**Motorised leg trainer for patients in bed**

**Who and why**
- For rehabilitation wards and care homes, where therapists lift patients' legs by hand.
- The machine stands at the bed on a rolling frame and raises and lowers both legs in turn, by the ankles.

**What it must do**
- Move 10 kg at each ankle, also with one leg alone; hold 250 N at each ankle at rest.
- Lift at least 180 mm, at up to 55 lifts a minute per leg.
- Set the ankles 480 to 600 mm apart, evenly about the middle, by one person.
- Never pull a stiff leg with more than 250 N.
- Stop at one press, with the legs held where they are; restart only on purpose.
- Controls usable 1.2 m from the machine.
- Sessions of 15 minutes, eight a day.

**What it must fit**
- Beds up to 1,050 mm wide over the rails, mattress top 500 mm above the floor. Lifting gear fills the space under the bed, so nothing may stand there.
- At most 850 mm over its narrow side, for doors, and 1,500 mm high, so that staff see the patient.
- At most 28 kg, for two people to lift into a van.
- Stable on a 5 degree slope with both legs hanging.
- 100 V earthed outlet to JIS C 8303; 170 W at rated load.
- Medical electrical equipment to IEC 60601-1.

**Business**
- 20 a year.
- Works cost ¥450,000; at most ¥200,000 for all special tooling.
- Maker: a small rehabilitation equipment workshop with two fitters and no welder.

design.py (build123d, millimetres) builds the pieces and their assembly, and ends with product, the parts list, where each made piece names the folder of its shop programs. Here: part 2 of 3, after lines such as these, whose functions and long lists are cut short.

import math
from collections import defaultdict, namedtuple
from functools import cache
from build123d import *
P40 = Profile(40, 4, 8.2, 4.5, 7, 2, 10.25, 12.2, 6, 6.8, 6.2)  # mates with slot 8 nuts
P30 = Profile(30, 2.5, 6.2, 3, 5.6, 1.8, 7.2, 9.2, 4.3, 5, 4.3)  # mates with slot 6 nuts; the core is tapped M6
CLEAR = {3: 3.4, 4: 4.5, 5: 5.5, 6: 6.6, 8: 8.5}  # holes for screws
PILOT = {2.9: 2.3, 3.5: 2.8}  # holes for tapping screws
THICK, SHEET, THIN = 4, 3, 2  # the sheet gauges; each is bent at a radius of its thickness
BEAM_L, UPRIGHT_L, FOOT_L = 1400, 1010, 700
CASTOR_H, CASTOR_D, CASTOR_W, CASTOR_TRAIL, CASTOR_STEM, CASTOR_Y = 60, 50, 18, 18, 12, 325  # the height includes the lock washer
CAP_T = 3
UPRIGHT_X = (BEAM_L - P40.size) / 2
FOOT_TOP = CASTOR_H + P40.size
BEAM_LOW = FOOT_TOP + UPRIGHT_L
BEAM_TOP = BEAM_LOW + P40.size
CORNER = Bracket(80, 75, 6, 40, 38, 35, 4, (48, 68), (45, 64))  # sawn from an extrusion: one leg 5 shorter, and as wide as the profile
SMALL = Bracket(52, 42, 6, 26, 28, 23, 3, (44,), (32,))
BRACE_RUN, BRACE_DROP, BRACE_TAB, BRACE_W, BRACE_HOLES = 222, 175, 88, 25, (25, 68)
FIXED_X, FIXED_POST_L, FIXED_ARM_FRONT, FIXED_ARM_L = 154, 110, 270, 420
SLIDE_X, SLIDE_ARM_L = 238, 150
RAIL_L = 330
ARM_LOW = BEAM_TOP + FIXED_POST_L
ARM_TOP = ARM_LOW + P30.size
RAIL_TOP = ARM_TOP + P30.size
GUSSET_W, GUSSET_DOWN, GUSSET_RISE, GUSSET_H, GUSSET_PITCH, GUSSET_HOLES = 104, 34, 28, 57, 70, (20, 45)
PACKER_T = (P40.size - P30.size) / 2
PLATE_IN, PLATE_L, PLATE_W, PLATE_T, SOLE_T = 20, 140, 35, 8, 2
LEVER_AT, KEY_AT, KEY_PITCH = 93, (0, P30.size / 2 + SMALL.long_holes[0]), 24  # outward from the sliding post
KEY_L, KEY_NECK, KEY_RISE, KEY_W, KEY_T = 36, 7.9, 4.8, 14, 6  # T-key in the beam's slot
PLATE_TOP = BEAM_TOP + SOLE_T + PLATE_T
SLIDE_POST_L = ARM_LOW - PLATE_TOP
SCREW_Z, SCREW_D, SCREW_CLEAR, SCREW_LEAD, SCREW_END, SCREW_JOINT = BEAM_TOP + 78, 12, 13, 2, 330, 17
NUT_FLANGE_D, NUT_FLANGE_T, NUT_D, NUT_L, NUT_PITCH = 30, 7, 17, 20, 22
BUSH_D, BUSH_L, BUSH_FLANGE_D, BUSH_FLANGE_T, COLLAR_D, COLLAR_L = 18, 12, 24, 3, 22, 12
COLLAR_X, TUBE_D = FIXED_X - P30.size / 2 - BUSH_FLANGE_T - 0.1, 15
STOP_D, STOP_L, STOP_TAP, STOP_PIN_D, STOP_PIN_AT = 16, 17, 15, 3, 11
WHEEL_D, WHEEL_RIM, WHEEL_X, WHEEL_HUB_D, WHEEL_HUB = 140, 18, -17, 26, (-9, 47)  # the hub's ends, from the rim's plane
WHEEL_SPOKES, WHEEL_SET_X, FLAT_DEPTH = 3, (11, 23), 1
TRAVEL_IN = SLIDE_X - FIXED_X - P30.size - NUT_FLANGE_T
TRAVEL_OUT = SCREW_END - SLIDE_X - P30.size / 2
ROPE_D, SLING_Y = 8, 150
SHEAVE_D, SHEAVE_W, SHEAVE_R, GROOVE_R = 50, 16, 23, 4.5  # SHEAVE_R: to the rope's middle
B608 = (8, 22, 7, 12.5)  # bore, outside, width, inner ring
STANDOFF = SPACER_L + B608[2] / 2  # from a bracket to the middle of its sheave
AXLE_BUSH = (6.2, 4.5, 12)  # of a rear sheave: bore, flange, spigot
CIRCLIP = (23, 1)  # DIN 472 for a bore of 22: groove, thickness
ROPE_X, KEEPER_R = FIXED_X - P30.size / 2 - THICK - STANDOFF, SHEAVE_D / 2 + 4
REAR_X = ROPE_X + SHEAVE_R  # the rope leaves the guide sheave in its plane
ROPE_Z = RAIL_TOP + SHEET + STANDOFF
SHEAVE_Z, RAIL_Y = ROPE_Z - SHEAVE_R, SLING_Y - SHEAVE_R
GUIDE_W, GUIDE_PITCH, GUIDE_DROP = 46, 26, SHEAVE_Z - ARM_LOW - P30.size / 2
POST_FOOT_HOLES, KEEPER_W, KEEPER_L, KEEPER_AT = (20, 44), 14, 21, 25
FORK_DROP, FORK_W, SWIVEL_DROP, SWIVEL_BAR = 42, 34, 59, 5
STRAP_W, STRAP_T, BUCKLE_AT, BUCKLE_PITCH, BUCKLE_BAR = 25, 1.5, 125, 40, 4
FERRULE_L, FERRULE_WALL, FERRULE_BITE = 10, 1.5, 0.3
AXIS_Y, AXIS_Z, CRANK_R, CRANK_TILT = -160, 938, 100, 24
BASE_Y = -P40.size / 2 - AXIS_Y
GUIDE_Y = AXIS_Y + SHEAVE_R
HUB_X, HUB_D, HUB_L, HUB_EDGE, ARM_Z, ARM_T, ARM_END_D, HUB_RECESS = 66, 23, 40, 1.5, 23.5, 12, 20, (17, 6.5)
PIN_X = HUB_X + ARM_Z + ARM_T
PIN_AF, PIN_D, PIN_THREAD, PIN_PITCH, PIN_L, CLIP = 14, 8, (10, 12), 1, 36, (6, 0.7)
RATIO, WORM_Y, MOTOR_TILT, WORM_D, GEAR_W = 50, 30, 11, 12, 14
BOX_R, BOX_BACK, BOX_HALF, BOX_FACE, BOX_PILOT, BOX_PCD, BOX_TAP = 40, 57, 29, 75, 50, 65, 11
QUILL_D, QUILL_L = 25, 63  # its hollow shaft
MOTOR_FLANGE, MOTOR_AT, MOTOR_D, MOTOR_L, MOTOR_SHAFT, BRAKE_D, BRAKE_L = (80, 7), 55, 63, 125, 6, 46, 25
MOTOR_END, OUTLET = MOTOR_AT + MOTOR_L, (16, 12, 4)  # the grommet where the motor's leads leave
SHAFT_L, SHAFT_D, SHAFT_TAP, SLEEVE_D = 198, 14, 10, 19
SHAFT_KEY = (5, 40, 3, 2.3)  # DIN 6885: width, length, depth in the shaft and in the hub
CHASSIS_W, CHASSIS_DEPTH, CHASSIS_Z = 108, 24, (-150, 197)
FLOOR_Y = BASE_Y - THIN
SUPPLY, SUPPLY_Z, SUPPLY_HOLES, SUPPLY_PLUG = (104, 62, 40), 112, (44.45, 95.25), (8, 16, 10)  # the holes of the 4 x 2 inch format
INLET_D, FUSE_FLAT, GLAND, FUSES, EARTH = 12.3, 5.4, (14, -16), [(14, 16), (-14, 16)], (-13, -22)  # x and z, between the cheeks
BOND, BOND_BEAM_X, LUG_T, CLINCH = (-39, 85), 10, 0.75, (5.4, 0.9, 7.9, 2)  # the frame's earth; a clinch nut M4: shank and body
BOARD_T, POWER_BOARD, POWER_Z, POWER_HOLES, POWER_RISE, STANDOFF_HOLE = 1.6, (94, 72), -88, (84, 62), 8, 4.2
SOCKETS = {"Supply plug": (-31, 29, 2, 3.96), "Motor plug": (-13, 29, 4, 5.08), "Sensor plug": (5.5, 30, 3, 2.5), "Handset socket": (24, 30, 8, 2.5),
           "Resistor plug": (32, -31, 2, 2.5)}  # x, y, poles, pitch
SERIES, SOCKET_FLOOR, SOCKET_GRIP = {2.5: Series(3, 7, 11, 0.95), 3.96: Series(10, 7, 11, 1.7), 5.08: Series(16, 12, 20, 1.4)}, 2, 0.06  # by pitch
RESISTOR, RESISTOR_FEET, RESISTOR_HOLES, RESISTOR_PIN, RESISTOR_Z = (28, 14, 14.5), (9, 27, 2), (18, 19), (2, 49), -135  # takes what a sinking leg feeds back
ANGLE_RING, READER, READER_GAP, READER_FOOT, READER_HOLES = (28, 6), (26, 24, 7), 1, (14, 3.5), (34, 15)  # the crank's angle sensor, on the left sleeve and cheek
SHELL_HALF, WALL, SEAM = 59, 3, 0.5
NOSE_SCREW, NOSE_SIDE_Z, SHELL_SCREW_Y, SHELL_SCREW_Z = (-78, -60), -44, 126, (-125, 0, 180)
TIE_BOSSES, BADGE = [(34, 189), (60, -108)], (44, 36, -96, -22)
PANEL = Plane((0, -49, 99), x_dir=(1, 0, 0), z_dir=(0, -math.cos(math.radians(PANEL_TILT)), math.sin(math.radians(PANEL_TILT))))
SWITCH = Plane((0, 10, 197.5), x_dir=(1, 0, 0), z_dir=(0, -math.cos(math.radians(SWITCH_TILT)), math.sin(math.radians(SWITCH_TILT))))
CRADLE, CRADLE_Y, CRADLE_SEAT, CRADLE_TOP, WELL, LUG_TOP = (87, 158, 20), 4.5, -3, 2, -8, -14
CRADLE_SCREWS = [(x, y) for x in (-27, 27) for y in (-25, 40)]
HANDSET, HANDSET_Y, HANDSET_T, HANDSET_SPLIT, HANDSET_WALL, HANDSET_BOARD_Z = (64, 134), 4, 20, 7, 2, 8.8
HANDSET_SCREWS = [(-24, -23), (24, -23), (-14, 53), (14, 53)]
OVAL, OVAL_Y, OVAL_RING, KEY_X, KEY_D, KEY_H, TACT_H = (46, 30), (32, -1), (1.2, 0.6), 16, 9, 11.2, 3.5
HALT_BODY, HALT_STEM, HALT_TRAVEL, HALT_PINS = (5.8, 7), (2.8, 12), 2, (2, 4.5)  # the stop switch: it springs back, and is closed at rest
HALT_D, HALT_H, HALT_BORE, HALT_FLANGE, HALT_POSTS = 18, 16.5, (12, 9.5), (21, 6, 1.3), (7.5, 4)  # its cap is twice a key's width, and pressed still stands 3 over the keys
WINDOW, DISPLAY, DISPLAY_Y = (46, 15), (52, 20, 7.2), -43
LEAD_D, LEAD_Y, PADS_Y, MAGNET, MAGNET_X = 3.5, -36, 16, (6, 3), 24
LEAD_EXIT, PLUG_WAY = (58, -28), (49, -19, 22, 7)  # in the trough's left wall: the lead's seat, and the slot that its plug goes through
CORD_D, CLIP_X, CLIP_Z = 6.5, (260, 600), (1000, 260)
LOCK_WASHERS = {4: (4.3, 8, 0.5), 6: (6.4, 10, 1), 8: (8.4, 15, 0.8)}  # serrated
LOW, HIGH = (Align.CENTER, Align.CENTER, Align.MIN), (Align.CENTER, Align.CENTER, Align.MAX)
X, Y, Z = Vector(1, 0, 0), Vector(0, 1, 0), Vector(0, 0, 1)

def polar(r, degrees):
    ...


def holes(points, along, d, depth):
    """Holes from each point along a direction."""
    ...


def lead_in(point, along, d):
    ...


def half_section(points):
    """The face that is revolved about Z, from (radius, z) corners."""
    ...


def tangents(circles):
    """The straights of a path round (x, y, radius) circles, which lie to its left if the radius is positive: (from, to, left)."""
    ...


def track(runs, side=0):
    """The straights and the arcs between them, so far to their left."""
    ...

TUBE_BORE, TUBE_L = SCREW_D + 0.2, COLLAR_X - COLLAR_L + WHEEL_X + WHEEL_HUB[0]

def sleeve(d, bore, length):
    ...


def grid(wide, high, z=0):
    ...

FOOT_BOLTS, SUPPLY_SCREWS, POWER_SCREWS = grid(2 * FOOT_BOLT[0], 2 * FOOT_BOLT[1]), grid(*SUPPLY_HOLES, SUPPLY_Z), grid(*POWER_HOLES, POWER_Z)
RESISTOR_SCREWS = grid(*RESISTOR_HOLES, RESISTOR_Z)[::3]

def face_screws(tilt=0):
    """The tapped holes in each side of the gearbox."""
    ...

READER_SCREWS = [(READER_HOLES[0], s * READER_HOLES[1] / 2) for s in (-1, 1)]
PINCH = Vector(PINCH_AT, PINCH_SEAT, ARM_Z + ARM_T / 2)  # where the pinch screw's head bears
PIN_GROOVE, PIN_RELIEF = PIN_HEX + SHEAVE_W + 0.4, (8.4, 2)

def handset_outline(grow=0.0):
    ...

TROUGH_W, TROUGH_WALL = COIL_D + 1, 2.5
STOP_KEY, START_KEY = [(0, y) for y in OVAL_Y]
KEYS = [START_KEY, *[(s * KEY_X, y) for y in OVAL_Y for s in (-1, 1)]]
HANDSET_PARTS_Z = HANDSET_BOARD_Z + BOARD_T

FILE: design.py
def make_handset_front():
    """Each oval has three keys: time, stop and direction; slower, start and faster."""
    ceiling = HANDSET_T - HANDSET_WALL
    with BuildPart() as front:
        extrude(Pos(0, 0, HANDSET_SPLIT) * handset_outline(), HANDSET_T - HANDSET_SPLIT, dir=Z)
        fillet(front.faces().sort_by(Axis.Z)[-1].edges(), 3)
        extrude(Pos(0, 0, HANDSET_SPLIT) * handset_outline(-HANDSET_WALL), ceiling - HANDSET_SPLIT, dir=Z, mode=Mode.SUBTRACT)
        extrude(Pos(0, 0, HANDSET_SPLIT) * handset_outline(-0.9), 1.4, dir=Z, mode=Mode.SUBTRACT)
        with Locations(*[(x, y, HANDSET_PARTS_Z) for x, y in HANDSET_SCREWS]):
            Cylinder(3.3, ceiling - HANDSET_PARTS_Z, align=LOW)
        holes([(x, y, HANDSET_PARTS_Z) for x, y in HANDSET_SCREWS], Z, PILOT[2.9], ceiling - HANDSET_PARTS_Z)
        ring, deep = OVAL_RING
        for grow, amount, mode in ((ring, deep, Mode.SUBTRACT), (0, deep + 1, Mode.ADD)):  # each oval stands in a groove
            with BuildSketch(Plane.XY.offset(HANDSET_T - deep)):
                with Locations(*[(0, y) for y in OVAL_Y]):
                    Ellipse(OVAL[0] / 2 + grow, OVAL[1] / 2 + grow)
            extrude(amount=amount, mode=mode)
        with BuildSketch(Plane.XY.offset(ceiling)):
            with Locations(*KEYS):
                Circle(KEY_D / 2 + 0.4)
            with Locations(STOP_KEY):
                Circle(HALT_D / 2 + 0.4)
            with Locations((0, DISPLAY_Y)):
                RectangleRounded(*WINDOW, 1.5)
        extrude(amount=5, mode=Mode.SUBTRACT)
    return front.part


def make_stop_cap():
    """It is pushed on the plunger, 0.05 tight, and its flange is captive under the front; z = 0 is the board, on which its skirt lands under a palm."""
    flange, low, thick = HALT_FLANGE
    with BuildPart() as cap:
        with Locations((0, 0, HALT_TRAVEL)):
            Cylinder(HALT_D / 2, HALT_H - HALT_TRAVEL, align=LOW)
        fillet(cap.edges().sort_by(Axis.Z)[-1], 2)
        with Locations((0, 0, low)):
            Cylinder(flange / 2, thick, align=LOW)
        holes([(0, 0, 0)], Z, *HALT_BORE)
        Box(HALT_STEM[0] - 0.05, HALT_STEM[0] - 0.05, HALT_STEM[1], align=LOW, mode=Mode.SUBTRACT)
    return cap.part


def make_handset_board():
    with BuildPart() as board:
        extrude(handset_outline(-3), BOARD_T, dir=Z)
        holes([(x, y, 0) for x, y in HANDSET_SCREWS], Z, 3.2, BOARD_T)
    return board.part


def make_power_board():
    with BuildPart() as board:
        with BuildSketch():
            RectangleRounded(*POWER_BOARD, 3)
        extrude(amount=BOARD_T)
        holes([(x, y, 0) for x, y in grid(*POWER_HOLES)], Z, 3.2, BOARD_T)
        for x, y, poles, pitch in SOCKETS.values():
            if pitch > 3:  # pins of the power sockets
                holes([(x + (k - (poles - 1) / 2) * pitch, y, 0) for k in range(poles)], Z, SERIES[pitch].pin_hole, BOARD_T)
    return board.part


# ---------------------------------------------------------------- bought parts
HEADS = {"ISO4762": {4: (7, 4), 5: (8.5, 5), 6: (10, 6)}, "ISO7380": {4: (7.6, 2.2), 5: (9.5, 2.75), 6: (10.5, 3.3), 8: (14, 4.4)}, "ISO7045": {3: (5.6, 2.4), 4: (8, 3.1)},
         "LOW": {6: (10, 1.5)}, "TAPPING": {2.9: (5.5, 2.4), 3.5: (6.6, 2.9)}}
SOCKET = {4: 2.5, 5: 3, 6: 4, 8: 5}


def make_screw(kind, d, length):
    r, tip = d / 2, [(0, -length), (0.4 * d, -length), (d / 2, 0.1 * d - length)]
    if kind == "ISO10642":
        top, head = 0, [(r, -0.62 * d), (1.12 * d, 0)]
    elif kind == "ISO4026":
        top, head = 0, [(r, 0)]
    else:
        wide, top = HEADS[kind][d]
        crown = [(wide / 2, 0.9 * top), (0.45 * wide, top)] if kind in ("ISO4762", "LOW") else [(wide / 2, 0.15 * top), (0.45 * wide, 0.45 * top), (0.36 * wide, 0.78 * top), (0.25 * wide, top)]
        head = [(r, 0), (wide / 2, 0), *crown]
    with BuildPart() as screw:
        revolve(half_section([*tip, *head, (0, top)]), Axis.Z)
        with BuildSketch(Plane.XY.offset(top)):
            if kind in ("ISO7045", "TAPPING"):
                Rectangle(0.8 * d, 0.2 * d)
                Rectangle(0.2 * d, 0.8 * d)
            else:
                RegularPolygon((SOCKET[d] + {"ISO4762": d / 6, "ISO4026": -d / 8, "LOW": -1}.get(kind, 0)) / 2, 6, major_radius=False)
        extrude(amount=-0.35 * d, mode=Mode.SUBTRACT)
    return screw.part


def make_nut(d, flats, height, total=0):
    with BuildPart() as nut:
        with BuildSketch():
            RegularPolygon(flats / 2, 6, major_radius=False)
        extrude(amount=height)
        if total:
            Cylinder(0.46 * flats, total, align=LOW)
        Hole(d / 2)
    return nut.part


def make_ring(bore, d, length):
    with BuildPart() as ring:
        Cylinder(d / 2, length, align=LOW)
        if bore:
            Hole(bore / 2)
    return ring.part


def make_flanged_ring(bore, d, length, flange, thick):
    with BuildPart() as ring:
        Cylinder(d / 2, length, align=LOW)
        Cylinder(flange / 2, thick, align=LOW)
        Hole(bore / 2)
    return ring.part


SLOT_NUTS = {P40: (22, 13.5, 6.4, 4, 7.8, 1.2, 8, 3.5), P30: (17, 10.6, 5, 3.2, 5.9, 0.9, 6, 3)}


def make_slot_nut(p, d):
    """Its sprung ball presses on the slot's floor, and keeps it where it is put."""
    length, width, deep, edge, neck, rib, end, ball = SLOT_NUTS[p]
    side = [(width / 2 - deep + edge, -deep), (width / 2, -edge), (width / 2, 0), (neck / 2, 0), (neck / 2, rib)]
    with BuildPart() as nut:
        with BuildSketch(Plane.YZ.offset(-end)):
            Polygon(*side, *[(-y, z) for y, z in side[::-1]], align=None)
        extrude(amount=length)
        with Locations((length - end - ball / 2 - 0.6, 0, p.lip - p.deep + ball / 2)):
            Sphere(ball / 2)
        Hole(d / 2)
    return nut.part


def make_key(width, length):
    with BuildPart() as key:
        with BuildSketch():
            SlotOverall(length, width)
        extrude(amount=width)
    return key.part


def make_e_clip():
    with BuildPart() as clip:
        with BuildSketch():
            Circle(6)
            Circle(CLIP[0] / 2, mode=Mode.SUBTRACT)
            Polygon((0, -2.4), (7, -3.2), (7, 3.2), (0, 2.4), align=None, mode=Mode.SUBTRACT)
        extrude(amount=CLIP[1])
    return clip.part


def make_circlip():
    r = CIRCLIP[0] / 2
    with BuildPart() as clip:
        with BuildSketch():
            Circle(r)
            with Locations((0, -0.5)):
                Circle(r - 2, mode=Mode.SUBTRACT)
            with Locations((-4.6, -8.1), (4.6, -8.1)):
                Circle(2.05)
                Circle(1, mode=Mode.SUBTRACT)
            Rectangle(5.1, 2 * r, align=(Align.CENTER, Align.MAX), mode=Mode.SUBTRACT)
        extrude(amount=CIRCLIP[1])
    return clip.part


def make_spring_pin():
    with BuildPart() as pin:
        Cylinder(STOP_PIN_D / 2, STOP_D, align=HIGH)
        chamfer(pin.edges().filter_by(GeomType.CIRCLE), 0.3)
        Hole(STOP_PIN_D / 2 - 0.6)
        Box(0.36, STOP_PIN_D, STOP_D, align=(Align.CENTER, Align.MAX, Align.MAX), mode=Mode.SUBTRACT)
    return pin.part


def make_clinch_nut():
    shank, deep, body, height = CLINCH
    with BuildPart() as nut:
        Cylinder(body / 2, height, align=LOW)
        Cylinder(shank / 2, deep, align=HIGH)
        Hole(2)
    return nut.part


def make_cable_tie():
    """Drawn tight round the handset's lead; the wall that it stops against is at z = 0."""
    r = LEAD_D / 2
    with BuildPart() as tie:
        Cylinder(r + 1, 2.5, align=LOW)
        with Locations((r + 2, 0)):
            Box(3.6, 5, 4.7, align=LOW)
        Hole(r)
    return tie.part


def make_end_cap():
    with BuildPart() as cap:
        with BuildSketch():
            RectangleRounded(P40.size, P40.size, P40.corner)
        extrude(amount=CAP_T)
        chamfer(cap.faces().sort_by(Axis.Z)[-1].edges(), 0.8)
        Cylinder(P40.core / 2 - 0.7, 10, align=HIGH)
        with Locations(*[(0, 0, -z) for z in (2, 5, 8)]):
            Cone(P40.core / 2 - 0.7, P40.core / 2 + 0.02, 1.5, align=HIGH)
            Cylinder(P40.core / 2 + 0.02, 1, align=LOW)
    return cap.part


CASTOR_TOP = CASTOR_H - LOCK_WASHERS[8][2]
CASTOR_AXLE = (CASTOR_TRAIL, 0, CASTOR_D / 2 - CASTOR_TOP)


def make_castor_head():
    with BuildPart() as head:
        revolve(half_section([(0, -8.4), (8.5, -8.4), (8.5, -6.4), (6, -6.4), (6, -4), (18, -4), (17, -2.5), (4, -2.5), (4, CASTOR_STEM - 0.6), (3.4, CASTOR_STEM), (0, CASTOR_STEM)]), Axis.Z)
        with BuildSketch():
            RegularPolygon(21 / 2, 6, major_radius=False)
        extrude(amount=-2.5)
    return head.part


def make_castor_fork():
    x, _, z = CASTOR_AXLE
    with BuildPart() as fork:
        with BuildSketch(Plane.XY.offset(-4.2)):
            Circle(18)
            Rectangle(26, 26)
            Circle(6.1, mode=Mode.SUBTRACT)
        extrude(amount=-2)
        for s in (-1, 1):
            with BuildSketch(Plane.XZ.offset(12 * s)):
                Polygon((-13, -5), (-13, -10), (x - 6, z - 5), (x + 8, z + 1), (x, -12), (13, -5), align=None)
                with Locations((x, z)):
                    Circle(8.5)
            extrude(amount=1, both=True)
        with BuildSketch(Plane.XZ):  # brake pedal, released
            Polygon((12, -7), (30, -7), (38, -12), (50, -12), (50, -10), (38.5, -10), (30.5, -5), (12, -5), align=None)
        extrude(amount=9, both=True)
        with Locations(Location(CASTOR_AXLE, (90, 0, 0))):
            Cylinder(3, 26)
            with Locations((0, 0, -14), (0, 0, 14)):
                Cylinder(5, 2)
    return fork.part


def make_castor_wheel():
    with BuildPart() as wheel:
        with Locations(Location(CASTOR_AXLE, (90, 0, 0))):
            Cylinder(CASTOR_D / 2, CASTOR_W)
            fillet(wheel.edges().filter_by(GeomType.CIRCLE), 3.5)
            Cylinder(7, 21.6)
            Cylinder(3.1, 22, mode=Mode.SUBTRACT)
    return wheel.part


def make_lever_stud():
    with BuildPart() as stud:
        revolve(half_section([(0, -20), (2.4, -20), (3, -19.4), (3, 0), (6.5, 0), (6.5, 6), (5.7, 6), (5.7, 14), (2.2, 14), (2.2, 23), (4.2, 23), (4.2, 25.5), (0, 25.5)]), Axis.Z)
    return stud.part


def make_lever_handle():
    with BuildPart() as handle:
        for x, z, wide, high in ((0, 18, 11.5, 11), (19, 24, 10, 9), (43, 32, 12, 8), (68, 38, 12.5, 6.5)):
            with BuildSketch(Plane((x, 0, z), x_dir=Y, z_dir=X)):
                Ellipse(wide / 2, high / 2)
        loft()
        fillet(handle.edges().group_by(Axis.X)[-1], 1.5)
        revolve(half_section([(0, 6), (9.5, 6), (8.4, 24.5), (7, 26), (0, 26)]), Axis.Z)
        for z, d, depth in ((6, 11.4, 8), (6, 4.4, 20), (23, 8.6, 5)):
            holes([(0, 0, z)], Z, d, depth)
    return handle.part


def make_lead_screw(s):
    """Along z from the middle of the beam outward: a journal with flats for the set screws, the thread, and an M8 spigot."""
    start, journal, r = s * SCREW_JOINT + 0.25, FIXED_X - 5, SCREW_D / 2
    with BuildPart() as screw:
        revolve(half_section([(0, start), (r - 0.5, start), (r - 0.02, start + 0.5), (r - 0.02, journal), (r - 0.05, journal), (r - 0.05, SCREW_END), (4, SCREW_END),
                              (4, SCREW_END + STOP_TAP), (0, SCREW_END + STOP_TAP)]), Axis.Z)
        with Locations((r - FLAT_DEPTH, 0, s * WHEEL_SET_X[s > 0]), (r - FLAT_DEPTH, 0, COLLAR_X - COLLAR_L / 2)):
            Box(2, SCREW_D, 8, align=(Align.MIN, Align.CENTER, Align.CENTER), mode=Mode.SUBTRACT)
        holes([(-r, 0, SCREW_END + STOP_PIN_AT)], X, STOP_PIN_D, SCREW_D)  # drilled through the fitted cap at assembly
    return screw.part


def make_lead_nut():
    with BuildPart() as nut:
        add(make_flanged_ring(SCREW_D, NUT_D, NUT_FLANGE_T + NUT_L, NUT_FLANGE_D, NUT_FLANGE_T))
        holes([(s * NUT_PITCH / 2, 0, 0) for s in (-1, 1)], Z, 4, NUT_FLANGE_T)
    return nut.part


def make_collar():
    with BuildPart() as collar:
        add(sleeve(COLLAR_D, SCREW_D, COLLAR_L))
        holes([(0, 0, COLLAR_L / 2)], X, 6, COLLAR_D)
    return collar.part


def make_rope_eye(r, eye):
    """The rope comes down z and goes round a wheel at the origin; its tail lies beside it, toward x."""
    throat = eye.ferrules[0]
    runs = tangents([(0, eye.length, 0), (-ROPE_D, throat, -ROPE_D), (0, 0, r), (2 * ROPE_D, throat, -ROPE_D), (ROPE_D, eye.length, 0)])
    with BuildPart() as rope:
        with BuildSketch(Plane.XY.offset(eye.length)):
            Circle(ROPE_D / 2 - 0.02)
        sweep(path=Plane.XZ * Wire.combine(track(runs))[0])
        with Locations((ROPE_D / 2, 0, throat + 1)):  # the stitching
            Box(ROPE_D, ROPE_D - 2, eye.length - throat - 2, align=LOW)
    return rope.part


def make_ferrule():
    """As pressed, round the rope and its tail."""
    with BuildPart() as ferrule:
        with BuildSketch():
            with Locations((ROPE_D / 2, 0)):
                SlotCenterToCenter(ROPE_D, ROPE_D + 2 * (FERRULE_WALL - FERRULE_BITE))
                SlotCenterToCenter(ROPE_D, ROPE_D - 2 * FERRULE_BITE, mode=Mode.SUBTRACT)
        extrude(amount=FERRULE_L)
    return ferrule.part


def make_swivel():
    """Its eye takes 25 mm webbing; z = 0 is the block's axle."""
    with BuildPart() as swivel:
        with BuildSketch(Plane.XZ, mode=Mode.PRIVATE) as loop:
            with Locations((0, 6 - SWIVEL_DROP)):
                RectangleRounded(STRAP_W + SWIVEL_BAR + 3, 12, 3.5)
        with BuildSketch(Plane.YZ):
            with Locations((0, -SWIVEL_DROP)):
                Circle(SWIVEL_BAR / 2)
        sweep(path=loop.sketch.faces()[0].outer_wire())
        floor = THIN - FORK_DROP
        revolve(half_section([(0, -FORK_DROP - 8.5), (4.5, -FORK_DROP - 8.5), (6.5, -FORK_DROP - 6), (6.5, -FORK_DROP - 0.3), (4, -FORK_DROP - 0.3), (4, floor), (3, floor), (3, floor + 10), (0, floor + 10)]), Axis.Z)
    return swivel.part


def make_buckle():
    inside = STRAP_W + 1
    with BuildPart() as buckle:
        for s in (-1, 1):
            with BuildSketch(Plane.XY.offset(s * (inside / 2 + 1.25))):
                with Locations((0, -1.5)):
                    RectangleRounded(BUCKLE_PITCH + 16, 15, 6)
            extrude(amount=1.25, both=True)
        with GridLocations(BUCKLE_PITCH, 0, 2, 1):
            Cylinder(BUCKLE_BAR / 2, inside)
        with BuildSketch():  # cam with its thumb plate
            Polygon((-15.2, 0), (-13, -6), (-6, -10), (13, -9), (13, -6.5), (-4, -5), (-7, 3), (-13, 3), align=None)
        extrude(amount=inside / 2, both=True)
    return buckle.part


# The gear motor's own axes: z along the crankshaft, x toward the worm, y toward the motor. Its teeth, bearings and seals are not drawn
WORM_AXIS, WORM_START, GEAR_R = Plane((WORM_Y, 0, 0), x_dir=X, z_dir=Y), 8 - BOX_R, WORM_Y - WORM_D / 2 - 0.5
MOTOR_OUTLET = Location(Plane((WORM_Y, MOTOR_END - 15, -MOTOR_D / 2 - OUTLET[2]), x_dir=X, z_dir=-Z))
BRAKE_OUTLET = Location(Plane((WORM_Y, MOTOR_END + 8, -BRAKE_D / 2), x_dir=X, z_dir=-Z))


def make_gear_housing():
    flange, thick = MOTOR_FLANGE
    with BuildPart() as housing:
        with BuildSketch():
            with Locations(((BOX_BACK - BOX_R) / 2, 0)):
                RectangleRounded(BOX_BACK + BOX_R, 2 * BOX_R, 10)
        extrude(amount=BOX_HALF - 1, both=True)
        Cylinder(BOX_FACE / 2, 2 * BOX_HALF)
        Cylinder(BOX_PILOT / 2, QUILL_L - 1)
        with Locations(WORM_AXIS.offset(MOTOR_AT)):
            Cylinder(flange / 4, MOTOR_AT, align=HIGH)
            Cylinder(flange / 2, thick, align=HIGH)
        Cylinder(GEAR_R + 1, GEAR_W + 0.2, mode=Mode.SUBTRACT)
        Hole(QUILL_D / 2 + 0.03)
        holes([(WORM_Y, WORM_START - 0.1, 0)], Y, WORM_D + 0.06, 2 * MOTOR_AT)
        for s in (-1, 1):
            holes([(x, y, s * BOX_HALF) for x, y in face_screws()], Z * -s, 6, BOX_TAP)
    return housing.part


def make_worm_wheel():
    width, _, _, depth = SHAFT_KEY
    with BuildPart() as wheel:
        Cylinder(QUILL_D / 2, QUILL_L)
        Cylinder(GEAR_R, GEAR_W)
        Hole(SHAFT_D / 2 + 0.02)  # H8
        with Locations(Rot(0, 0, 90 - CRANK_TILT + MOTOR_TILT)):  # the keyway points along the left crank
            Box(SHAFT_D / 2 + depth, width + 0.02, QUILL_L, align=(Align.MIN, Align.CENTER, Align.CENTER), mode=Mode.SUBTRACT)
        for s in (-1, 1):
            lead_in((0, 0, s * QUILL_L / 2), Z * -s, SHAFT_D)
    return wheel.part


def make_worm():
    with BuildPart() as worm:
        with Locations(WORM_AXIS.offset(WORM_START)):
            Cylinder(WORM_D / 2, MOTOR_AT - WORM_START, align=LOW)
    return worm.part


ARMATURE = (38, 20, 70)  # diameter, start, length


def make_motor():
    d, start, length = ARMATURE
    with BuildPart() as motor:
        with Locations(WORM_AXIS.offset(MOTOR_AT)):
            Cylinder(MOTOR_D / 2, MOTOR_L, align=LOW)
        chamfer(motor.edges().filter_by(GeomType.CIRCLE).sort_by(Axis.Y)[-1], 2)
        with Locations(MOTOR_OUTLET):
            Box(*OUTLET[:2], 2 * OUTLET[2], align=HIGH)
        holes([(WORM_Y, MOTOR_AT, 0)], Y, MOTOR_SHAFT + 0.06, MOTOR_L)
        holes([(WORM_Y, MOTOR_AT + start - 0.1, 0)], Y, d + 1, length + 0.2)
    return motor.part


def make_rotor():
    d, start, length = ARMATURE
    with BuildPart() as rotor:
        with Locations(WORM_AXIS.offset(MOTOR_AT)):
            Cylinder(MOTOR_SHAFT / 2, MOTOR_L + BRAKE_L - 5, align=LOW)
        with Locations(WORM_AXIS.offset(MOTOR_AT + start)):
            Cylinder(d / 2, length, align=LOW)
    return rotor.part


def make_brake():
    with BuildPart() as brake:
        with Locations(WORM_AXIS.offset(MOTOR_END)):
            Cylinder(BRAKE_D / 2, BRAKE_L, align=LOW)
        chamfer(brake.edges().filter_by(GeomType.CIRCLE).sort_by(Axis.Y)[-1], 1.5)
        holes([(WORM_Y, MOTOR_END, 0)], Y, MOTOR_SHAFT + 0.06, BRAKE_L - 4)
    return brake.part


# The supply's shrouded plugs, mains at one end and 24 V at the other; z points along their wires
MAINS_IN, RAIL_OUT = (Location(Plane((s * (SUPPLY[0] / 2 + SUPPLY_PLUG[0]), -s * 16, SUPPLY[2] - 12), x_dir=Y, z_dir=X * s)) for s in (1, -1))


def make_supply():
    out, wide, high = SUPPLY_PLUG
    with BuildPart() as supply:
        Box(*SUPPLY, align=LOW)
        with Locations(MAINS_IN, RAIL_OUT):
            Box(wide, high, out, align=HIGH)
        with Locations((0, 0, SUPPLY[2])), GridLocations(8, 26, 11, 2):
            Box(3, 20, 2, mode=Mode.SUBTRACT)
        holes([(x, y, 0) for y, x in grid(*SUPPLY_HOLES)], Z, 3, 2.6)
    return supply.part


def make_brake_resistor():
    with BuildPart() as resistor:
        Box(*RESISTOR, align=LOW)
        chamfer(resistor.edges().filter_by(Axis.X).group_by(Axis.Z)[-1], 3)
        for x, y in grid(*RESISTOR_HOLES)[::3]:
            with Locations((x, math.copysign(RESISTOR_FEET[1] / 4, y))):
                Box(RESISTOR_FEET[0], RESISTOR_FEET[1] / 2, RESISTOR_FEET[2], align=LOW)
            holes([(x, y, 0)], Z, 3.2, RESISTOR[2])
            holes([(x, y, RESISTOR_FEET[2])], Z, 6.2, RESISTOR[2])
        with Locations(Plane((0, 0, RESISTOR[2] / 2), z_dir=X)):
            Cylinder(RESISTOR_PIN[0] / 2, RESISTOR_PIN[1])
    return resistor.part


READER_END = ANGLE_RING[0] / 2 + READER_GAP + READER[0]


def make_angle_reader():
    """It looks along -x at the ring, whose axis is z."""
    length, width, high = READER
    with BuildPart() as reader:
        with BuildSketch():
            with Locations((READER_END - length / 2, 0)):
                RectangleRounded(length, width, 2)
        extrude(amount=high)
        with Locations(*[(READER_END, s * width / 2, READER_FOOT[1]) for s in (-1, 1)]):
            Box(2 * READER_FOOT[0], 2 * (width - READER_HOLES[1]) - 2, high, align=LOW, mode=Mode.SUBTRACT)
        holes([(x, y, 0) for x, y in READER_SCREWS], Z, CLEAR[3], high)
    return reader.part


SWITCH_TABS = [(x, y) for y in (-3.5, 3.5) for x in (7, 0)]  # in and out of each pole


def make_switch():
    with BuildPart() as housing:
        Box(21, 15, 2, align=LOW)
        fillet(housing.edges().filter_by(Axis.Z), 1)
        Box(18.9, 12.7, 12.5, align=HIGH)
        with BuildSketch(Plane.XZ):
            Polygon((9.4, -2), (9.4, -8), (10.15, -2.4), align=None)
            mirror(about=Plane.YZ)
        extrude(amount=2.8, both=True)
        with Locations(*[(x, y, -12.5) for x, y in SWITCH_TABS]):
            Box(0.8, 4.8, 7.5, align=HIGH)
        with Locations((0, 0, -2)):
            Box(16.9, 11.3, 5, align=LOW, mode=Mode.SUBTRACT)
    return housing.part


def make_rocker():
    with BuildPart() as rocker:
        with BuildSketch(Plane.XZ):
            Polygon((-8.4, -2), (8.4, -2), (8.4, 2.6), (0, 3.2), (-8.4, 6), align=None)
        extrude(amount=5.6, both=True)
    return rocker.part


def make_fuse_holder():
    with BuildPart() as holder:
        revolve(half_section([(0, -28), (5, -28), (5, -11), (6, -11), (6, 0), (8, 0), (8, 4), (6.5, 4), (6.5, 12), (0, 12)]), Axis.Z)
        with Locations((0, 0, -28), (0, 4, -28)):
            Box(3, 0.6, 5, align=HIGH)
        with Locations((FUSE_FLAT, 0)):
            Box(2, 12, 12, align=(Align.MIN, Align.CENTER, Align.MAX), mode=Mode.SUBTRACT)
    return holder.part


def make_gland():
    with BuildPart() as gland:
        revolve(half_section([(3.4, -8), (6, -8), (6, 5.5), (8.3, 5.5), (8.3, 16), (6, 22), (3.4, 22)]), Axis.Z)
        add(make_nut(12, 15, 3.5))
    return gland.part


LUG_R, LUG_BARREL = {4: 4, 8: 7}, (3, 10, 2.15)  # ring terminals: the ring's radius; the barrel's distance from the ring, length and radius


def make_ring_terminal(d):
    gap, length, r = LUG_BARREL
    with BuildPart() as terminal:
        with BuildSketch():
            Circle(LUG_R[d])
            Rectangle(LUG_R[d] + gap + 1, 3, align=(Align.MIN, Align.CENTER))
            Circle(LOCK_WASHERS[d][0] / 2, mode=Mode.SUBTRACT)
        extrude(amount=LUG_T)
        with Locations(Plane((LUG_R[d] + gap, 0, r), z_dir=X)):
            Cylinder(r, length, align=LOW)
    return terminal.part


def plug_size(poles, pitch):
    return poles * pitch, 1.2 * pitch + 1


def make_socket(poles, pitch):
    (wide, deep), high = plug_size(poles, pitch), SERIES[pitch].socket_h
    with BuildPart() as socket:
        Box(wide + 2.4, deep + 1.8, high, align=LOW)
        with Locations((0, 0, SOCKET_FLOOR)):
            Box(wide, deep - SOCKET_GRIP, high, align=LOW, mode=Mode.SUBTRACT)
    return socket.part


def make_wire_plug(poles, pitch):
    with BuildPart() as plug:
        with Locations((0, 0, SOCKET_FLOOR)):
            Box(*plug_size(poles, pitch), SERIES[pitch].plug_h - SOCKET_FLOOR, align=LOW)
    return plug.part


def make_plug(poles, pitch):
    """A keyed wire plug in its board socket."""
    with BuildPart() as plug:
        add(make_socket(poles, pitch))
        add(make_wire_plug(poles, pitch))
    return plug.part


def make_stop_switch():
    side, high = HALT_BODY
    with BuildPart() as switch:
        Box(side, side, high, align=LOW)
        with Locations((0, 0, high)):
            Box(HALT_STEM[0] + 0.1, HALT_STEM[0] + 0.1, 2 * HALT_TRAVEL, align=HIGH, mode=Mode.SUBTRACT)
    return switch.part


def make_stop_plunger():
    side, top = HALT_STEM
    with BuildPart() as plunger:
        with Locations((0, 0, top)):
            Box(side, side, top - HALT_BODY[1] + HALT_TRAVEL, align=HIGH)
    return plunger.part


def make_tact_switch():
    with BuildPart() as switch:
        Box(6, 6, TACT_H, align=LOW)
    return switch.part


def make_key_cap():
    with BuildPart() as cap:
        revolve(half_section([(0, TACT_H), (1.75, TACT_H), (1.75, TACT_H + 2), (KEY_D / 2, TACT_H + 2), (KEY_D / 2, KEY_H - 0.5), (KEY_D / 2 - 0.5, KEY_H), (0, KEY_H)]), Axis.Z)
    return cap.part


def make_display():
    with BuildPart() as display:
        Box(*DISPLAY, align=LOW)
    return display.part


def make_cord_clip():
    r = CORD_D / 2
    with BuildPart() as clip:
        with BuildSketch(Plane.XZ):
            with Locations((11.5, r + 1.2)):
                Circle(r + 1.2)
            Polygon((-8, 0), (11.5, 0), (11.5, 2.4), (-8, 2.4), align=None)
            with Locations((11.5, r + 1.2)):
                Circle(r, mode=Mode.SUBTRACT)
        extrude(amount=5, both=True)
        holes([(0, 0, 0)], Z, CLEAR[4], 3)
    return clip.part


def make_mains_plug():
    with BuildPart() as plug:
        for z, wide, r in ((0, 26, 8), (8, 26, 8), (26, 14, 6), (46, 9, 4)):
            with BuildSketch(Plane.XY.offset(z)):
                RectangleRounded(wide, wide, r)
        loft(ruled=True)
        with Locations((-6.35, 5), (6.35, 5)):
            Box(1.5, 6.35, 17.5, align=HIGH)
        with Locations((0, -7)):
            Cylinder(2.4, 20.5, align=HIGH)
    return plug.part


# ---------------------------------------------------------------- where each copy lies, what it moves with, and how it goes in
PLACES, BODIES, SLOTS = defaultdict(list), defaultdict(list), {}
JOINS, JOINTS, STOPS, LOOPS, COUPLES, CABLES = [], [], [], [], [], []
SIDES = {-1: "left", 1: "right"}
DRIVE = Pos(0, AXIS_Y, AXIS_Z)
CRANK_WAY = Vector(0, *polar(1, 90 - CRANK_TILT))  # of the left crank


def seat(origin, z=Z, x=None):
    return Location(Plane(origin, x_dir=x, z_dir=z))


def flipped(at):
    return at * Rot(180, 0, 0)


def xyz(v):
    return [round(c, 4) for c in v]

def copy(piece, at, body):
    PLACES[piece].append(at)
    BODIES[body].append(f"{piece}-{len(PLACES[piece])}")
    return BODIES[body][-1]


def joint(name, kind, on, at, axis=None, **words):
    """The body of this name moves on another, about or along z of its place."""
    JOINTS.append({"name": name, "type": kind, "on": on, "moves": name, "at": xyz(at.position), "axis": xyz(axis or at.z_axis.direction), **words})


class Group:
    """Steps of assembly. A piece comes along z of its place, unless another way is given."""

    def __init__(self, name, body="frame"):
        self.name, self.body, self.steps = name, body, []

    def step(self, copies, way=None, travel=0, **words):
        self.steps.append({"put": copies, **({"from": xyz(way), "travel": travel} if travel else {}), **words})
        return copies

    def put(self, piece, at, travel=0, way=None, body=None, **words):
        return self.step([copy(piece, at, body or self.body)], way or at.z_axis.direction, travel, **words)[0]

    def unit(self, parts, at, travel=0, way=None):
        """The (piece, body) parts of one bought unit."""
        return self.step([copy(piece, at, body) for piece, body in parts], way or at.z_axis.direction, travel)

    def screw(self, piece, at, body=None):
        return self.put(piece, at, float(piece.split("x")[-1]) + 8, body=body)

    def locked_screw(self, piece, at, into, body=None):
        """A screw that turns or shakes goes in with medium-strength thread locker."""
        JOINS.append([self.screw(piece, at, body), into, "glue"])

    def on_lock_washer(self, at, d):
        """Lays a serrated washer there, and returns the place on top of it."""
        self.put(f"Lock washer M{d}", at, 15)
        return at * Pos(0, 0, LOCK_WASHERS[d][2])

    def take(self, group, way=None, travel=0, **words):
        self.steps.append({"group": group.name, "steps": group.steps})
        self.step(["@" + group.name], way, travel, **words)

    def slot_screw(self, piece, at, stack, rail):
        """A screw through a stack into a nut in a profile's slot; the place lies on the profile's face, with x toward the nut's long end."""
        slot_nut(rail, at, piece.split("x")[0].split()[-1])
        return self.screw(piece, at * Pos(0, 0, stack))


def rail(piece, at, section, length, body="frame"):
    """A length of profile, as a group with the nuts that are slid into its slots."""
    name = copy(piece, at, body)
    group = Group(name.lower().replace("-", " "), body)
    group.step([name])
    SLOTS[group] = section, group.step([], at.z_axis.direction, length + 30)
    return group


def slot_nut(group, at, thread):
    section, nuts = SLOTS[group]
    nuts.append(copy(f"Slot {int(section.slot)} nut {thread}", at * Pos(0, 0, -section.lip), group.body))


def fit_bracket(group, b, corner, long, short, long_rail, short_rail):
    """A bracket in a corner. A leg that has no profile behind it is left unscrewed, and the seats of its screws are returned."""
    piece, screw = ("Corner bracket", "Cap screw M6x16") if b is CORNER else ("Small bracket", "Cap screw M6x14")
    group.put(piece, seat(corner, long.cross(short), long), 30, (long + short).normalized())
    left = []
    for run, out, places, behind in ((long, short, b.long_holes, long_rail), (short, long, b.short_holes, short_rail)):
        for k in places:
            at = seat(Vector(corner) + run * k, out, run if k == places[-1] else -run)
            if behind:
                group.slot_screw(screw, at, b.t, behind)
            else:
                left.append(at * Pos(0, 0, b.t))
    return left


def build_leg(s):
    leg, x = Group(f"{SIDES[s]} leg"), s * UPRIGHT_X
    at = seat((x, 0, CASTOR_H + P40.size / 2), Y, X)
    foot, upright = rail("Foot", at, P40, FOOT_L), rail("Upright", Pos(x, 0, FOOT_TOP), P40, UPRIGHT_L)
    leg.take(foot)
    leg.take(upright, Z, 30)
    for end, name in ((-1, "front"), (1, "rear")):
        fit_bracket(leg, CORNER, (x, end * P40.size / 2, FOOT_TOP), Y * end, Z, foot, upright)
        stem, castor = seat((x, end * CASTOR_Y, CASTOR_TOP), Z, X * (s if end < 0 else -1)), f"{name} {SIDES[s]} castor"
        under = seat((x, end * CASTOR_Y, CASTOR_H), -Z, Y * -end)
        slot_nut(foot, under, "M8")
        leg.on_lock_washer(under, 8)
        leg.unit([("Castor head", "frame"), ("Castor fork", castor), ("Castor wheel", castor + " wheel")], stem, 20, -Z)
        joint(castor, "hinge", "frame", stem)
        joint(castor + " wheel", "hinge", castor, stem * Location(CASTOR_AXLE, (90, 0, 0)))
        JOINS.append([leg.put("End cap", seat((x, end * FOOT_L / 2, at.position.Z), Y * end, X), 15), foot.steps[0]["put"][0], "press"])
    return leg, upright


def build_portal(main):
    beam, uprights = rail("Beam", seat((0, 0, BEAM_LOW + P40.size / 2), X, Y), P40, BEAM_L), {}
    main.take(beam)
    for s in SIDES:
        leg, uprights[s] = build_leg(s)
        main.take(leg, -Z, 30)
        corner, inward = Vector(s * (UPRIGHT_X - P40.size / 2), 0, BEAM_LOW), X * -s
        fit_bracket(main, CORNER, corner, inward, -Z, beam, uprights[s])
        main.put("Brace", seat(corner, inward.cross(-Z), inward), 50, -Y)
        for k in BRACE_HOLES:
            main.slot_screw("Cap screw M6x14", seat(corner + inward * (BRACE_RUN + k), -Z, X), SHEET, beam)
            main.slot_screw("Cap screw M6x14", seat(corner - Z * (BRACE_DROP + k), inward, Z), SHEET, uprights[s])
    return beam, uprights


def fit_sheave(group, at, turns, outer_spacer="Spacer", travel=30, way=None):
    """A sheave with its bearing pressed in behind a circlip; the inner ring stays with the axle."""
    wheel = Group(turns + " wheel", turns)
    sheave = wheel.put("Sheave", at)
    outer, _ = wheel.unit([("Outer ring 608", turns), ("Inner ring 608", group.body)], at * Pos(0, 0, -B608[2] / 2), 15)
    JOINS.append([outer, sheave, "press"])
    JOINS.append([wheel.put("Circlip", at * Pos(0, 0, B608[2] / 2), 10), sheave, "snap"])
    wheel.put("Spacer", at * Pos(0, 0, -STANDOFF), 12, -at.z_axis.direction, group.body)
    wheel.put(outer_spacer, at * Pos(0, 0, B608[2] / 2), 20, body=group.body)
    group.take(wheel, way or at.z_axis.direction, travel)
    return sheave


def build_spacing_screw():
    both, posts = Group("spacing screws", "handwheel"), {}
    hub = seat((WHEEL_X, 0, SCREW_Z), X, Z)
    wheel = both.put("Handwheel", hub)
    set_screw = lambda group, x, length, into: group.locked_screw(f"Set screw M6x{length}", Pos(x, 0, SCREW_Z + SCREW_D / 2 - FLAT_DEPTH + length), into)
    for s, side in SIDES.items():
        half, out = Group(f"{side} screw", "handwheel"), seat((0, 0, SCREW_Z), X * s, Z)
        screw, nut = half.step([copy(f"{side.title()} lead screw", out, "handwheel"),
                                copy(f"{side.title()} lead nut", flipped(out * Pos(0, 0, SLIDE_X - P30.size / 2)), f"{side} carriage")])
        COUPLES.append({"follows": f"{side} carriage", "drive": "handwheel", "ratio": SCREW_LEAD / 360, "between": [nut, screw], "unit": True})
        posts[s] = rail("Fixed post", Pos(s * FIXED_X, 0, BEAM_TOP), P30, FIXED_POST_L)
        bush = posts[s].put("Bush", out * Pos(0, 0, FIXED_X - P30.size / 2 - BUSH_FLANGE_T), 15, X * -s)
        post_name = posts[s].steps[0]["put"][0]
        JOINS.append([bush, post_name, "press"])
        STOPS.append({"joint": f"{side} carriage", "at": -TRAVEL_IN, "between": [nut, post_name]})
        half.take(posts[s], X * -s, FIXED_X + 55)
        collar = half.put("Collar", out * Pos(0, 0, COLLAR_X - COLLAR_L), FIXED_X + 10, X * -s)
        set_screw(half, s * (COLLAR_X - COLLAR_L / 2), 6, collar)
        if s < 0:
            half.put("Distance tube", out * Pos(0, 0, COLLAR_X - COLLAR_L - TUBE_L), FIXED_X, X)
        both.take(half, X * s, 55)
        set_screw(both, WHEEL_SET_X[s > 0], 8, wheel)
    joint("handwheel", "hinge", "frame", hub, range=[-TRAVEL_IN * 360 / SCREW_LEAD, TRAVEL_OUT * 360 / SCREW_LEAD], after={f"{side} lever": 90 for side in SIDES.values()},
          holds_by=[screw, nut])  # the thread, at 3.3 degrees, locks itself
    return both, posts


def fit_arm(group, piece, x, length, post_rail, reach):
    """An arm on a post's top, with a bracket under the side to which it reaches."""
    beam = rail(piece, seat((x, 0, ARM_LOW + P30.size / 2), Y, -X), P30, length, group.body)
    group.take(beam, Z, 30)
    group.screw("Cap screw M6x30", group.on_lock_washer(Pos(x, 0, ARM_TOP - P30.deep), 6))
    fit_bracket(group, SMALL, (x, reach * P30.size / 2, ARM_LOW), -Z, Y * reach, post_rail, beam)
    return beam


def build_carriage(s):
    side, x = SIDES[s], s * SLIDE_X
    carriage, base = Group(f"{side} carriage", f"{side} carriage"), seat((x, 0, BEAM_TOP), Z, X * s)
    plate = carriage.put("Slide plate", base * Pos(0, 0, SOLE_T))
    upright = rail("Sliding post", base * Pos(0, 0, SOLE_T + PLATE_T), P30, SLIDE_POST_L, carriage.body)
    carriage.take(upright, Z, 30)
    carriage.screw("Countersunk screw M6x20", flipped(base * Pos(0, 0, SOLE_T)))
    for at in fit_bracket(carriage, SMALL, (x + s * P30.size / 2, 0, PLATE_TOP), X * s, Z, None, upright):
        carriage.screw("Cap screw M6x14", at)
    carriage.put("Slide sole", base, 10, -Z)
    for k in KEY_AT:
        key = base * Pos(k, 0, -KEY_T - KEY_RISE)
        carriage.put("Slide key", key, 10, -Z)
        for end in (-1, 1):
            carriage.locked_screw("Countersunk screw M4x20", flipped(key * Pos(end * KEY_PITCH / 2, 0, 0)), plate)
    lever = base * Pos(LEVER_AT, 0, SOLE_T + PLATE_T)
    stud, _ = carriage.unit([("Lever stud", f"{side} lever"), ("Lever handle", f"{side} lever")], lever, 30)
    carriage.put("Slot 8 nut M6", base * Pos(LEVER_AT, 0, -P40.lip), 15, -Z)
    joint(carriage.body, "slide", "frame", base, X * s, range=[-TRAVEL_IN, TRAVEL_OUT], after={f"{side} lever": 90})
    # A quarter turn frees the carriage; nothing stops the lever there, and its handle can be lifted and set back to unscrew it further
    joint(f"{side} lever", "screw", carriage.body, lever, pitch=1, range=[0, 90], holds_by=[stud, plate])
    STOPS.append({"joint": f"{side} lever", "at": 0, "between": [stud, plate]})

    beam = fit_arm(carriage, "Sliding arm", x, SLIDE_ARM_L, upright, 1)
    axle = seat((x, SLING_Y, SHEAVE_Z), Y, -X)
    carriage.put(f"{side.title()} post bracket", axle * Pos(0, 0, -STANDOFF), 20, Z)
    for k in POST_FOOT_HOLES:
        carriage.slot_screw("Cap screw M6x12", seat((x, SLING_Y - STANDOFF - k, ARM_TOP), Z, -Y), THICK, beam)
    fit_sheave(carriage, axle, f"{side} post sheave")
    carriage.screw("Button screw M8x40", flipped(axle * Pos(0, 0, -STANDOFF - THICK)))
    carriage.put("Lock nut M8", axle * Pos(0, 0, STANDOFF), 20)
    joint(f"{side} post sheave", "hinge", carriage.body, axle)
    return carriage


def crank_rope(s):
    """The rope from a crank's pin to its guide sheave: the pin, the way up, and the length to where it meets the sheave."""
    pin = DRIVE.position + X * s * ROPE_X - CRANK_WAY * s * CRANK_R
    (low, high, _), = tangents([(pin.Y, pin.Z, 0), (GUIDE_Y, SHEAVE_Z, -SHEAVE_R)])
    return pin, Vector(0, high.X - low.X, high.Y - low.Y).normalized(), (high - low).length


ROPE_SPAN = [math.sqrt((math.hypot(GUIDE_Y - AXIS_Y, SHEAVE_Z - AXIS_Z) + k * CRANK_R) ** 2 - SHEAVE_R ** 2) for k in (-1, 1)]  # shortest, longest


def build_head(main, beam):
    screws, posts = build_spacing_screw()
    main.take(screws, Z, 40)
    for s, side in SIDES.items():
        x = s * FIXED_X
        main.screw("Cap screw M6x40", main.on_lock_washer(seat((x, 0, BEAM_LOW + P40.deep), -Z), 6))
        back = seat((x, P40.size / 2, BEAM_TOP), Y, -X)
        main.put("Packer", back * Pos(0, 0, -PACKER_T), 20)
        main.put("Gusset", back, 20)
        for k in GUSSET_HOLES:
            main.slot_screw("Cap screw M6x16", seat((x, P30.size / 2, BEAM_TOP + k), Y, -Z), PACKER_T + SHEET, posts[s])
        for end in (-1, 1):
            main.slot_screw("Cap screw M6x14", back * Pos(end * GUSSET_PITCH / 2, -P40.size / 2), SHEET, beam)
        main.take(build_carriage(s), X * s, BEAM_L / 2 - SLIDE_X + 40)
        for end in (-1, 1):
            floor = seat((s * (SLIDE_X + P30.size / 2 - P30.deep), 0, SCREW_Z + end * NUT_PITCH / 2), X * s)
            main.locked_screw("Cap screw M4x25", floor, f"{side.title()} lead nut-1", f"{side} carriage")
        cap = main.put("Screw cap", seat((s * SCREW_END, 0, SCREW_Z), X * s, Z), 20, body="handwheel")
        JOINS.append([main.put("Spring pin", Pos(s * (SCREW_END + STOP_PIN_AT), 0, SCREW_Z + STOP_D / 2), 20, body="handwheel"), cap, "press"])
        STOPS.append({"joint": f"{side} carriage", "at": TRAVEL_OUT, "between": [f"Sliding post-{len(PLACES['Sliding post'])}", cap]})
        JOINS.append([main.put("End cap", seat((s * BEAM_L / 2, 0, BEAM_LOW + P40.size / 2), X * s, Y), 15), "Beam-1", "press"])
    arms = {s: fit_arm(main, "Fixed arm", s * FIXED_X, FIXED_ARM_L, posts[s], -1) for s in SIDES}
    top = rail("Top rail", seat((0, RAIL_Y, ARM_TOP + P30.size / 2), X, Y), P30, RAIL_L)
    main.take(top, Z, 30)
    for s, side in SIDES.items():
        head = main.on_lock_washer(seat((s * FIXED_X, RAIL_Y, ARM_LOW + P30.deep), -Z), 6)
        main.slot_screw("Cap screw M6x30", seat((s * FIXED_X, RAIL_Y, ARM_TOP), -Z, X * -s), ARM_TOP - head.position.Z, top)
        axle = seat((s * REAR_X, RAIL_Y, ROPE_Z), Z, Y - X * s)
        main.put("Rear keeper", axle * Pos(0, 0, -STANDOFF), 20)
        fit_sheave(main, axle, f"{side} rear sheave", "Axle bush")
        main.slot_screw("Cap screw M6x30", seat((s * REAR_X, RAIL_Y, RAIL_TOP), Z, X * -s), ROPE_Z - RAIL_TOP + B608[2] / 2 + AXLE_BUSH[1], top)
        joint(f"{side} rear sheave", "hinge", "frame", axle)

        axle = seat((s * ROPE_X, GUIDE_Y, SHEAVE_Z), X * -s, Y * -s)
        main.put("Guide bracket", axle * Pos(0, 0, -STANDOFF), 20)
        for end in (-1, 1):  # low heads leave the swinging rope 5 of room
            main.slot_screw("Low screw M6x12", seat((s * (FIXED_X - P30.size / 2), GUIDE_Y + end * GUIDE_PITCH / 2, ARM_LOW + P30.size / 2), X * -s, Y * end), THICK, arms[s])
        fit_sheave(main, axle, f"{side} guide sheave")
        main.screw("Button screw M8x40", flipped(axle * Pos(0, 0, -STANDOFF - THICK)))
        main.put("Lock nut M8", axle * Pos(0, 0, STANDOFF), 20)
        joint(f"{side} guide sheave", "hinge", "frame", axle, X)


BOX_AT = DRIVE * seat((0, 0, 0), X, Y) * Rot(0, 0, -MOTOR_TILT)


def build_gearbox():
    box, shaft, spin = Group("gearbox"), Group("crankshaft and key", "crank"), DRIVE * seat((0, 0, 0), X, CRANK_WAY)
    housing, wheel, worm, *_ = box.unit([("Gear housing", "frame"), ("Worm wheel", "crank"), ("Worm", "worm"), ("Motor", "frame"), ("Rotor", "worm"), ("Brake", "frame")], BOX_AT)
    name = shaft.put("Crankshaft", spin)
    JOINS.append([shaft.put("Key 5x40", DRIVE * seat(CRANK_WAY * (SHAFT_D / 2 - SHAFT_KEY[2]), CRANK_WAY, X), 8), name, "press"])
    box.take(shaft, X, SHAFT_L / 2 + QUILL_L)
    for s in SIDES:
        box.put("Cheek", DRIVE * seat((0, 0, 0), Z * s, X * s), SHAFT_L / 2, X * s)
        for x, y in face_screws():
            box.locked_screw("Cap screw M6x12", BOX_AT * seat((x, y, s * (BOX_HALF + SHEET)), Z * s), housing)
    joint("crank", "hinge", "frame", spin)
    joint("worm", "hinge", "frame", BOX_AT * WORM_AXIS.location)
    COUPLES.append({"follows": "worm", "drive": "crank", "ratio": -RATIO, "between": [worm, wheel], "unit": True})
    return box


def inside(x, z, y=FLOOR_Y):
    """A place on the chassis, facing into the housing."""
    return DRIVE * seat((x, y, z), -Y, X)


SUPPLY_AT, BOARD_AT = inside(0, SUPPLY_Z) * Rot(0, 0, 90), inside(0, POWER_Z, BASE_Y - POWER_RISE)
RESISTOR_AT, READER_AT = inside(0, RESISTOR_Z), DRIVE * seat((-BOX_HALF - SHEET, 0, 0), -X, Y)
HANDSET_AT = DRIVE * PANEL.location * Pos(0, HANDSET_Y, WELL)
COIL_AT = DRIVE * PANEL.location * seat((0, LEAD_EXIT[0] - 5, WELL - TROUGH_W / 2), -Y, Z)
LUG_ENDS = {}


def fit_lug(group, name, at, d):
    """A serrated washer, which bites through any coat, and an earth lead's ring terminal; returns the place on top."""
    at = group.on_lock_washer(at, d)
    group.put(f"Ring terminal M{d}", at, 15)
    LUG_ENDS[name] = at * Pos(LUG_R[d] + sum(LUG_BARREL[:2]), 0, LUG_BARREL[2])
    return at * Pos(0, 0, LUG_T)


def build_chassis():
    group = Group("chassis")
    chassis = group.put("Chassis", DRIVE)
    for piece, x, z in [("Stud M4x12", *EARTH), *[(f"Standoff M3x{POWER_RISE}", x, z) for x, z in POWER_SCREWS]]:
        JOINS.append([group.put(piece, inside(x, z, BASE_Y), 15, Y), chassis, "press"])
    JOINS.append([group.put("Stud M4x12", flipped(inside(*BOND)), 15, -Y), chassis, "press"])
    for s in SIDES:
        for z in SHELL_SCREW_Z:
            JOINS.append([group.put("Clinch nut M4", DRIVE * seat((s * (CHASSIS_W / 2 - THIN), SHELL_SCREW_Y, z), X * -s), 8), chassis, "press"])
    stud = inside(*EARTH) * Rot(0, 0, 55)
    for name in ("cord", "supply"):  # the cord's earth lies lowest, under a nut of its own
        stud = fit_lug(group, name, stud, 4)
        group.put("Nut M4", stud, 15)
        stud *= Pos(0, 0, 3.2) * Rot(0, 0, 45)
    for piece, place in (("Cable gland", GLAND), *[("Fuse holder", fuse) for fuse in FUSES]):
        group.put(piece, flipped(inside(*place, BASE_Y)), 40)
        group.put("Thin nut M12x1.5", inside(*place), 40)
    group.put("Power supply", SUPPLY_AT, 40)
    for x, z in SUPPLY_SCREWS:
        group.screw("Pan screw M3x4", flipped(inside(x, z, BASE_Y)))  # the supply's maker lets a screw enter by 2
    group.put("Brake resistor", RESISTOR_AT, 25)
    for x, z in RESISTOR_SCREWS:
        group.screw("Pan screw M3x6", inside(x, z, FLOOR_Y - RESISTOR_FEET[2]))
    board = Group("power board")
    name = board.put("Power board", BOARD_AT)
    for piece, (x, y, *_) in SOCKETS.items():
        JOINS.append([board.put(piece, BOARD_AT * Pos(x, y, BOARD_T), 10), name, "solder"])
    group.take(board, -Y, 40)
    for x, y in grid(*POWER_HOLES):
        group.screw("Pan screw M3x6", BOARD_AT * Pos(x, y, BOARD_T))
    return group


def build_handset():
    handset, board, at = Group("handset"), Group("handset board"), HANDSET_AT
    name = board.put("Handset board", at * Pos(0, 0, HANDSET_BOARD_Z))
    JOINS.append([board.put("Display", at * Pos(0, DISPLAY_Y, HANDSET_PARTS_Z), 10), name, "solder"])
    halt = at * Pos(*STOP_KEY, HANDSET_PARTS_Z)
    switch, plunger = board.unit([("Stop switch", "frame"), ("Stop plunger", "stop key")], halt, 15)
    keys = [board.unit([("Key switch", "frame"), ("Key cap", "frame")], at * Pos(x, y, HANDSET_PARTS_Z), 15)[0] for x, y in KEYS]
    JOINS.extend([key, name, "solder"] for key in (switch, *keys))
    back = handset.put("Handset back", at)
    magnets = [handset.put("Magnet 6x3", at * Pos(s * MAGNET_X, 0), 8, -PANEL.z_dir) for s in SIDES]
    JOINS.extend([magnet, back, "glue"] for magnet in magnets)
    handset.put("Cable tie", at * Pos(0, LEAD_Y, HANDSET_WALL), 10)
    handset.take(board, PANEL.z_dir, 20)
    cap = handset.put("Stop cap", halt, 15, body="stop key")
    JOINS.append([cap, plunger, "press"])
    joint("stop key", "slide", "frame", halt, -PANEL.z_dir, range=[0, HALT_TRAVEL], holds_by=[switch, plunger])
    STOPS.append({"joint": "stop key", "at": HALT_TRAVEL, "between": [cap, name]})
    handset.put("Handset front", at, 25)
    for x, y in HANDSET_SCREWS:
        handset.screw("Tapping screw 2.9x13", flipped(at * Pos(x, y, 4)))
    return handset, magnets


def build_drive():
    drive, panel = Group("drive"), DRIVE * PANEL.location
    drive.put("Drive mount", DRIVE)
    drive.take(build_chassis(), -Y, 40)
    drive.put("Nut M4", fit_lug(drive, "mount", DRIVE * seat((BOND[0], BASE_Y + SHEET, BOND[1]), Y, Z), 4), 15)
    drive.take(build_gearbox(), -Y, 80)
    for x, z in FOOT_BOLTS:
        drive.screw("Cap screw M6x16", flipped(inside(x, z, BASE_Y + SHEET)))
        drive.put("Lock nut M6", inside(x, z, FLOOR_Y - SHEET), path=[xyz(-Y * 28), xyz(X * math.copysign(40, x))])
    for s, side in SIDES.items():
        quill = DRIVE * seat((s * QUILL_L / 2, 0, 0), X * s)
        spacer = drive.put("Crank sleeve", quill, SHAFT_L / 2, body="crank")
        if s < 0:  # bonded to sleeve and hollow shaft, the ring keeps its zero when the crank is off
            ring = drive.put("Angle ring", quill, SHAFT_L / 2, body="crank")
            JOINS.extend([[ring, spacer, "glue"], [ring, "Worm wheel-1", "glue"]])
            drive.put("Angle reader", READER_AT, 20)
            for x, y in READER_SCREWS:
                drive.screw("Pan screw M3x6", READER_AT * Pos(x, y, READER_FOOT[1]))
        drive.put(f"{side.title()} shell", DRIVE, SHAFT_L / 2 + 15, X * s)
        for z in SHELL_SCREW_Z:
            drive.screw("Pan screw M4x10", DRIVE * seat((s * SHELL_HALF, SHELL_SCREW_Y, z), X * s))
    for y, z in TIE_BOSSES:
        drive.put("Tapping screw 3.5x13", DRIVE * seat((4, y, z), X), 75)
    switch, _ = drive.unit([("Mains switch", "frame"), ("Rocker", "frame")], DRIVE * SWITCH.location, 30)
    JOINS.extend([switch, f"{side.title()} shell-1", "snap"] for side in SIDES.values())
    drive.put("Bezel", panel, 20)
    holder = Group("cradle")
    cradle = holder.put("Cradle", panel)
    holder.put("Cable tie", panel * seat((-TROUGH_W / 2 - TROUGH_WALL, *LEAD_EXIT), -X, -Z), 10)
    drive.take(holder, PANEL.z_dir, 60)
    for x, y in CRADLE_SCREWS:
        drive.put("Tapping screw 3.5x13", panel * Pos(x, y, LUG_TOP + 2.8), 40)
    keepers = [drive.put("Magnet 6x3", HANDSET_AT * Pos(s * MAGNET_X, 0, -MAGNET[1]), 25) for s in SIDES]
    handset, magnets = build_handset()
    drive.take(handset, PANEL.z_dir, 25)
    for keeper, magnet in zip(keepers, magnets):
        JOINS.extend([[keeper, cradle, "glue"], [magnet, keeper, "magnet"]])
    # The nose goes on last: through its opening a hand reaches all five sockets
    plug = drive.put("Handset plug", BOARD_AT * Pos(*SOCKETS["Handset socket"][:2], BOARD_T), path=[xyz(-Y * 110), xyz(-Z * 90)])
    JOINS.append([plug, "Handset socket-1", "press"])
    drive.put("Nose", DRIVE, 100, -Z)
    drive.put("Tapping screw 3.5x13", DRIVE * seat((0, NOSE_SCREW[0] - 3, NOSE_SCREW[1]), -Y), 30)
    for s, side in SIDES.items():
        drive.screw("Tapping screw 3.5x13", DRIVE * seat((s * SHELL_HALF, 0, NOSE_SIDE_Z), X * s))
        hub = DRIVE * seat((s * HUB_X, 0, 0), X * s, CRANK_WAY * -s)
        crank = drive.put("Crank", hub, HUB_L, body="crank")
        JOINS.append([crank, "Crankshaft-1", "clamp"])
        drive.put("Thick washer M5", hub * Pos(0, 0, HUB_L - HUB_RECESS[1]), 12, body="crank")
        drive.locked_screw("Button screw M5x10", hub * Pos(0, 0, HUB_L - HUB_RECESS[1] + 2), "Crankshaft-1", "crank")
        drive.screw("Cap screw M5x16", hub * seat(PINCH, Y), "crank")
        pin = hub * Pos(CRANK_R, 0, ARM_Z + ARM_T)
        JOINS.append([drive.put("Crank pin", pin, 20, body="crank"), crank, "glue"])
        drive.put("Thimble", pin * Pos(0, 0, ROPE_X - PIN_X), 30, body=f"{side} eye")
        drive.put("Retaining clip", pin * Pos(0, 0, PIN_GROOVE), 12, -pin.x_axis.direction, "crank")
    return drive


def fit_eye(group, piece, at, eye, wheel, body=None):
    name = group.put(piece, at, body=body, in_place="tied")
    JOINS.append([name, wheel, "linked"])
    for z in eye.ferrules:
        JOINS.append([group.put("Ferrule", at * Pos(0, 0, z), eye.length - z + 5, body=body), name, "crimp"])
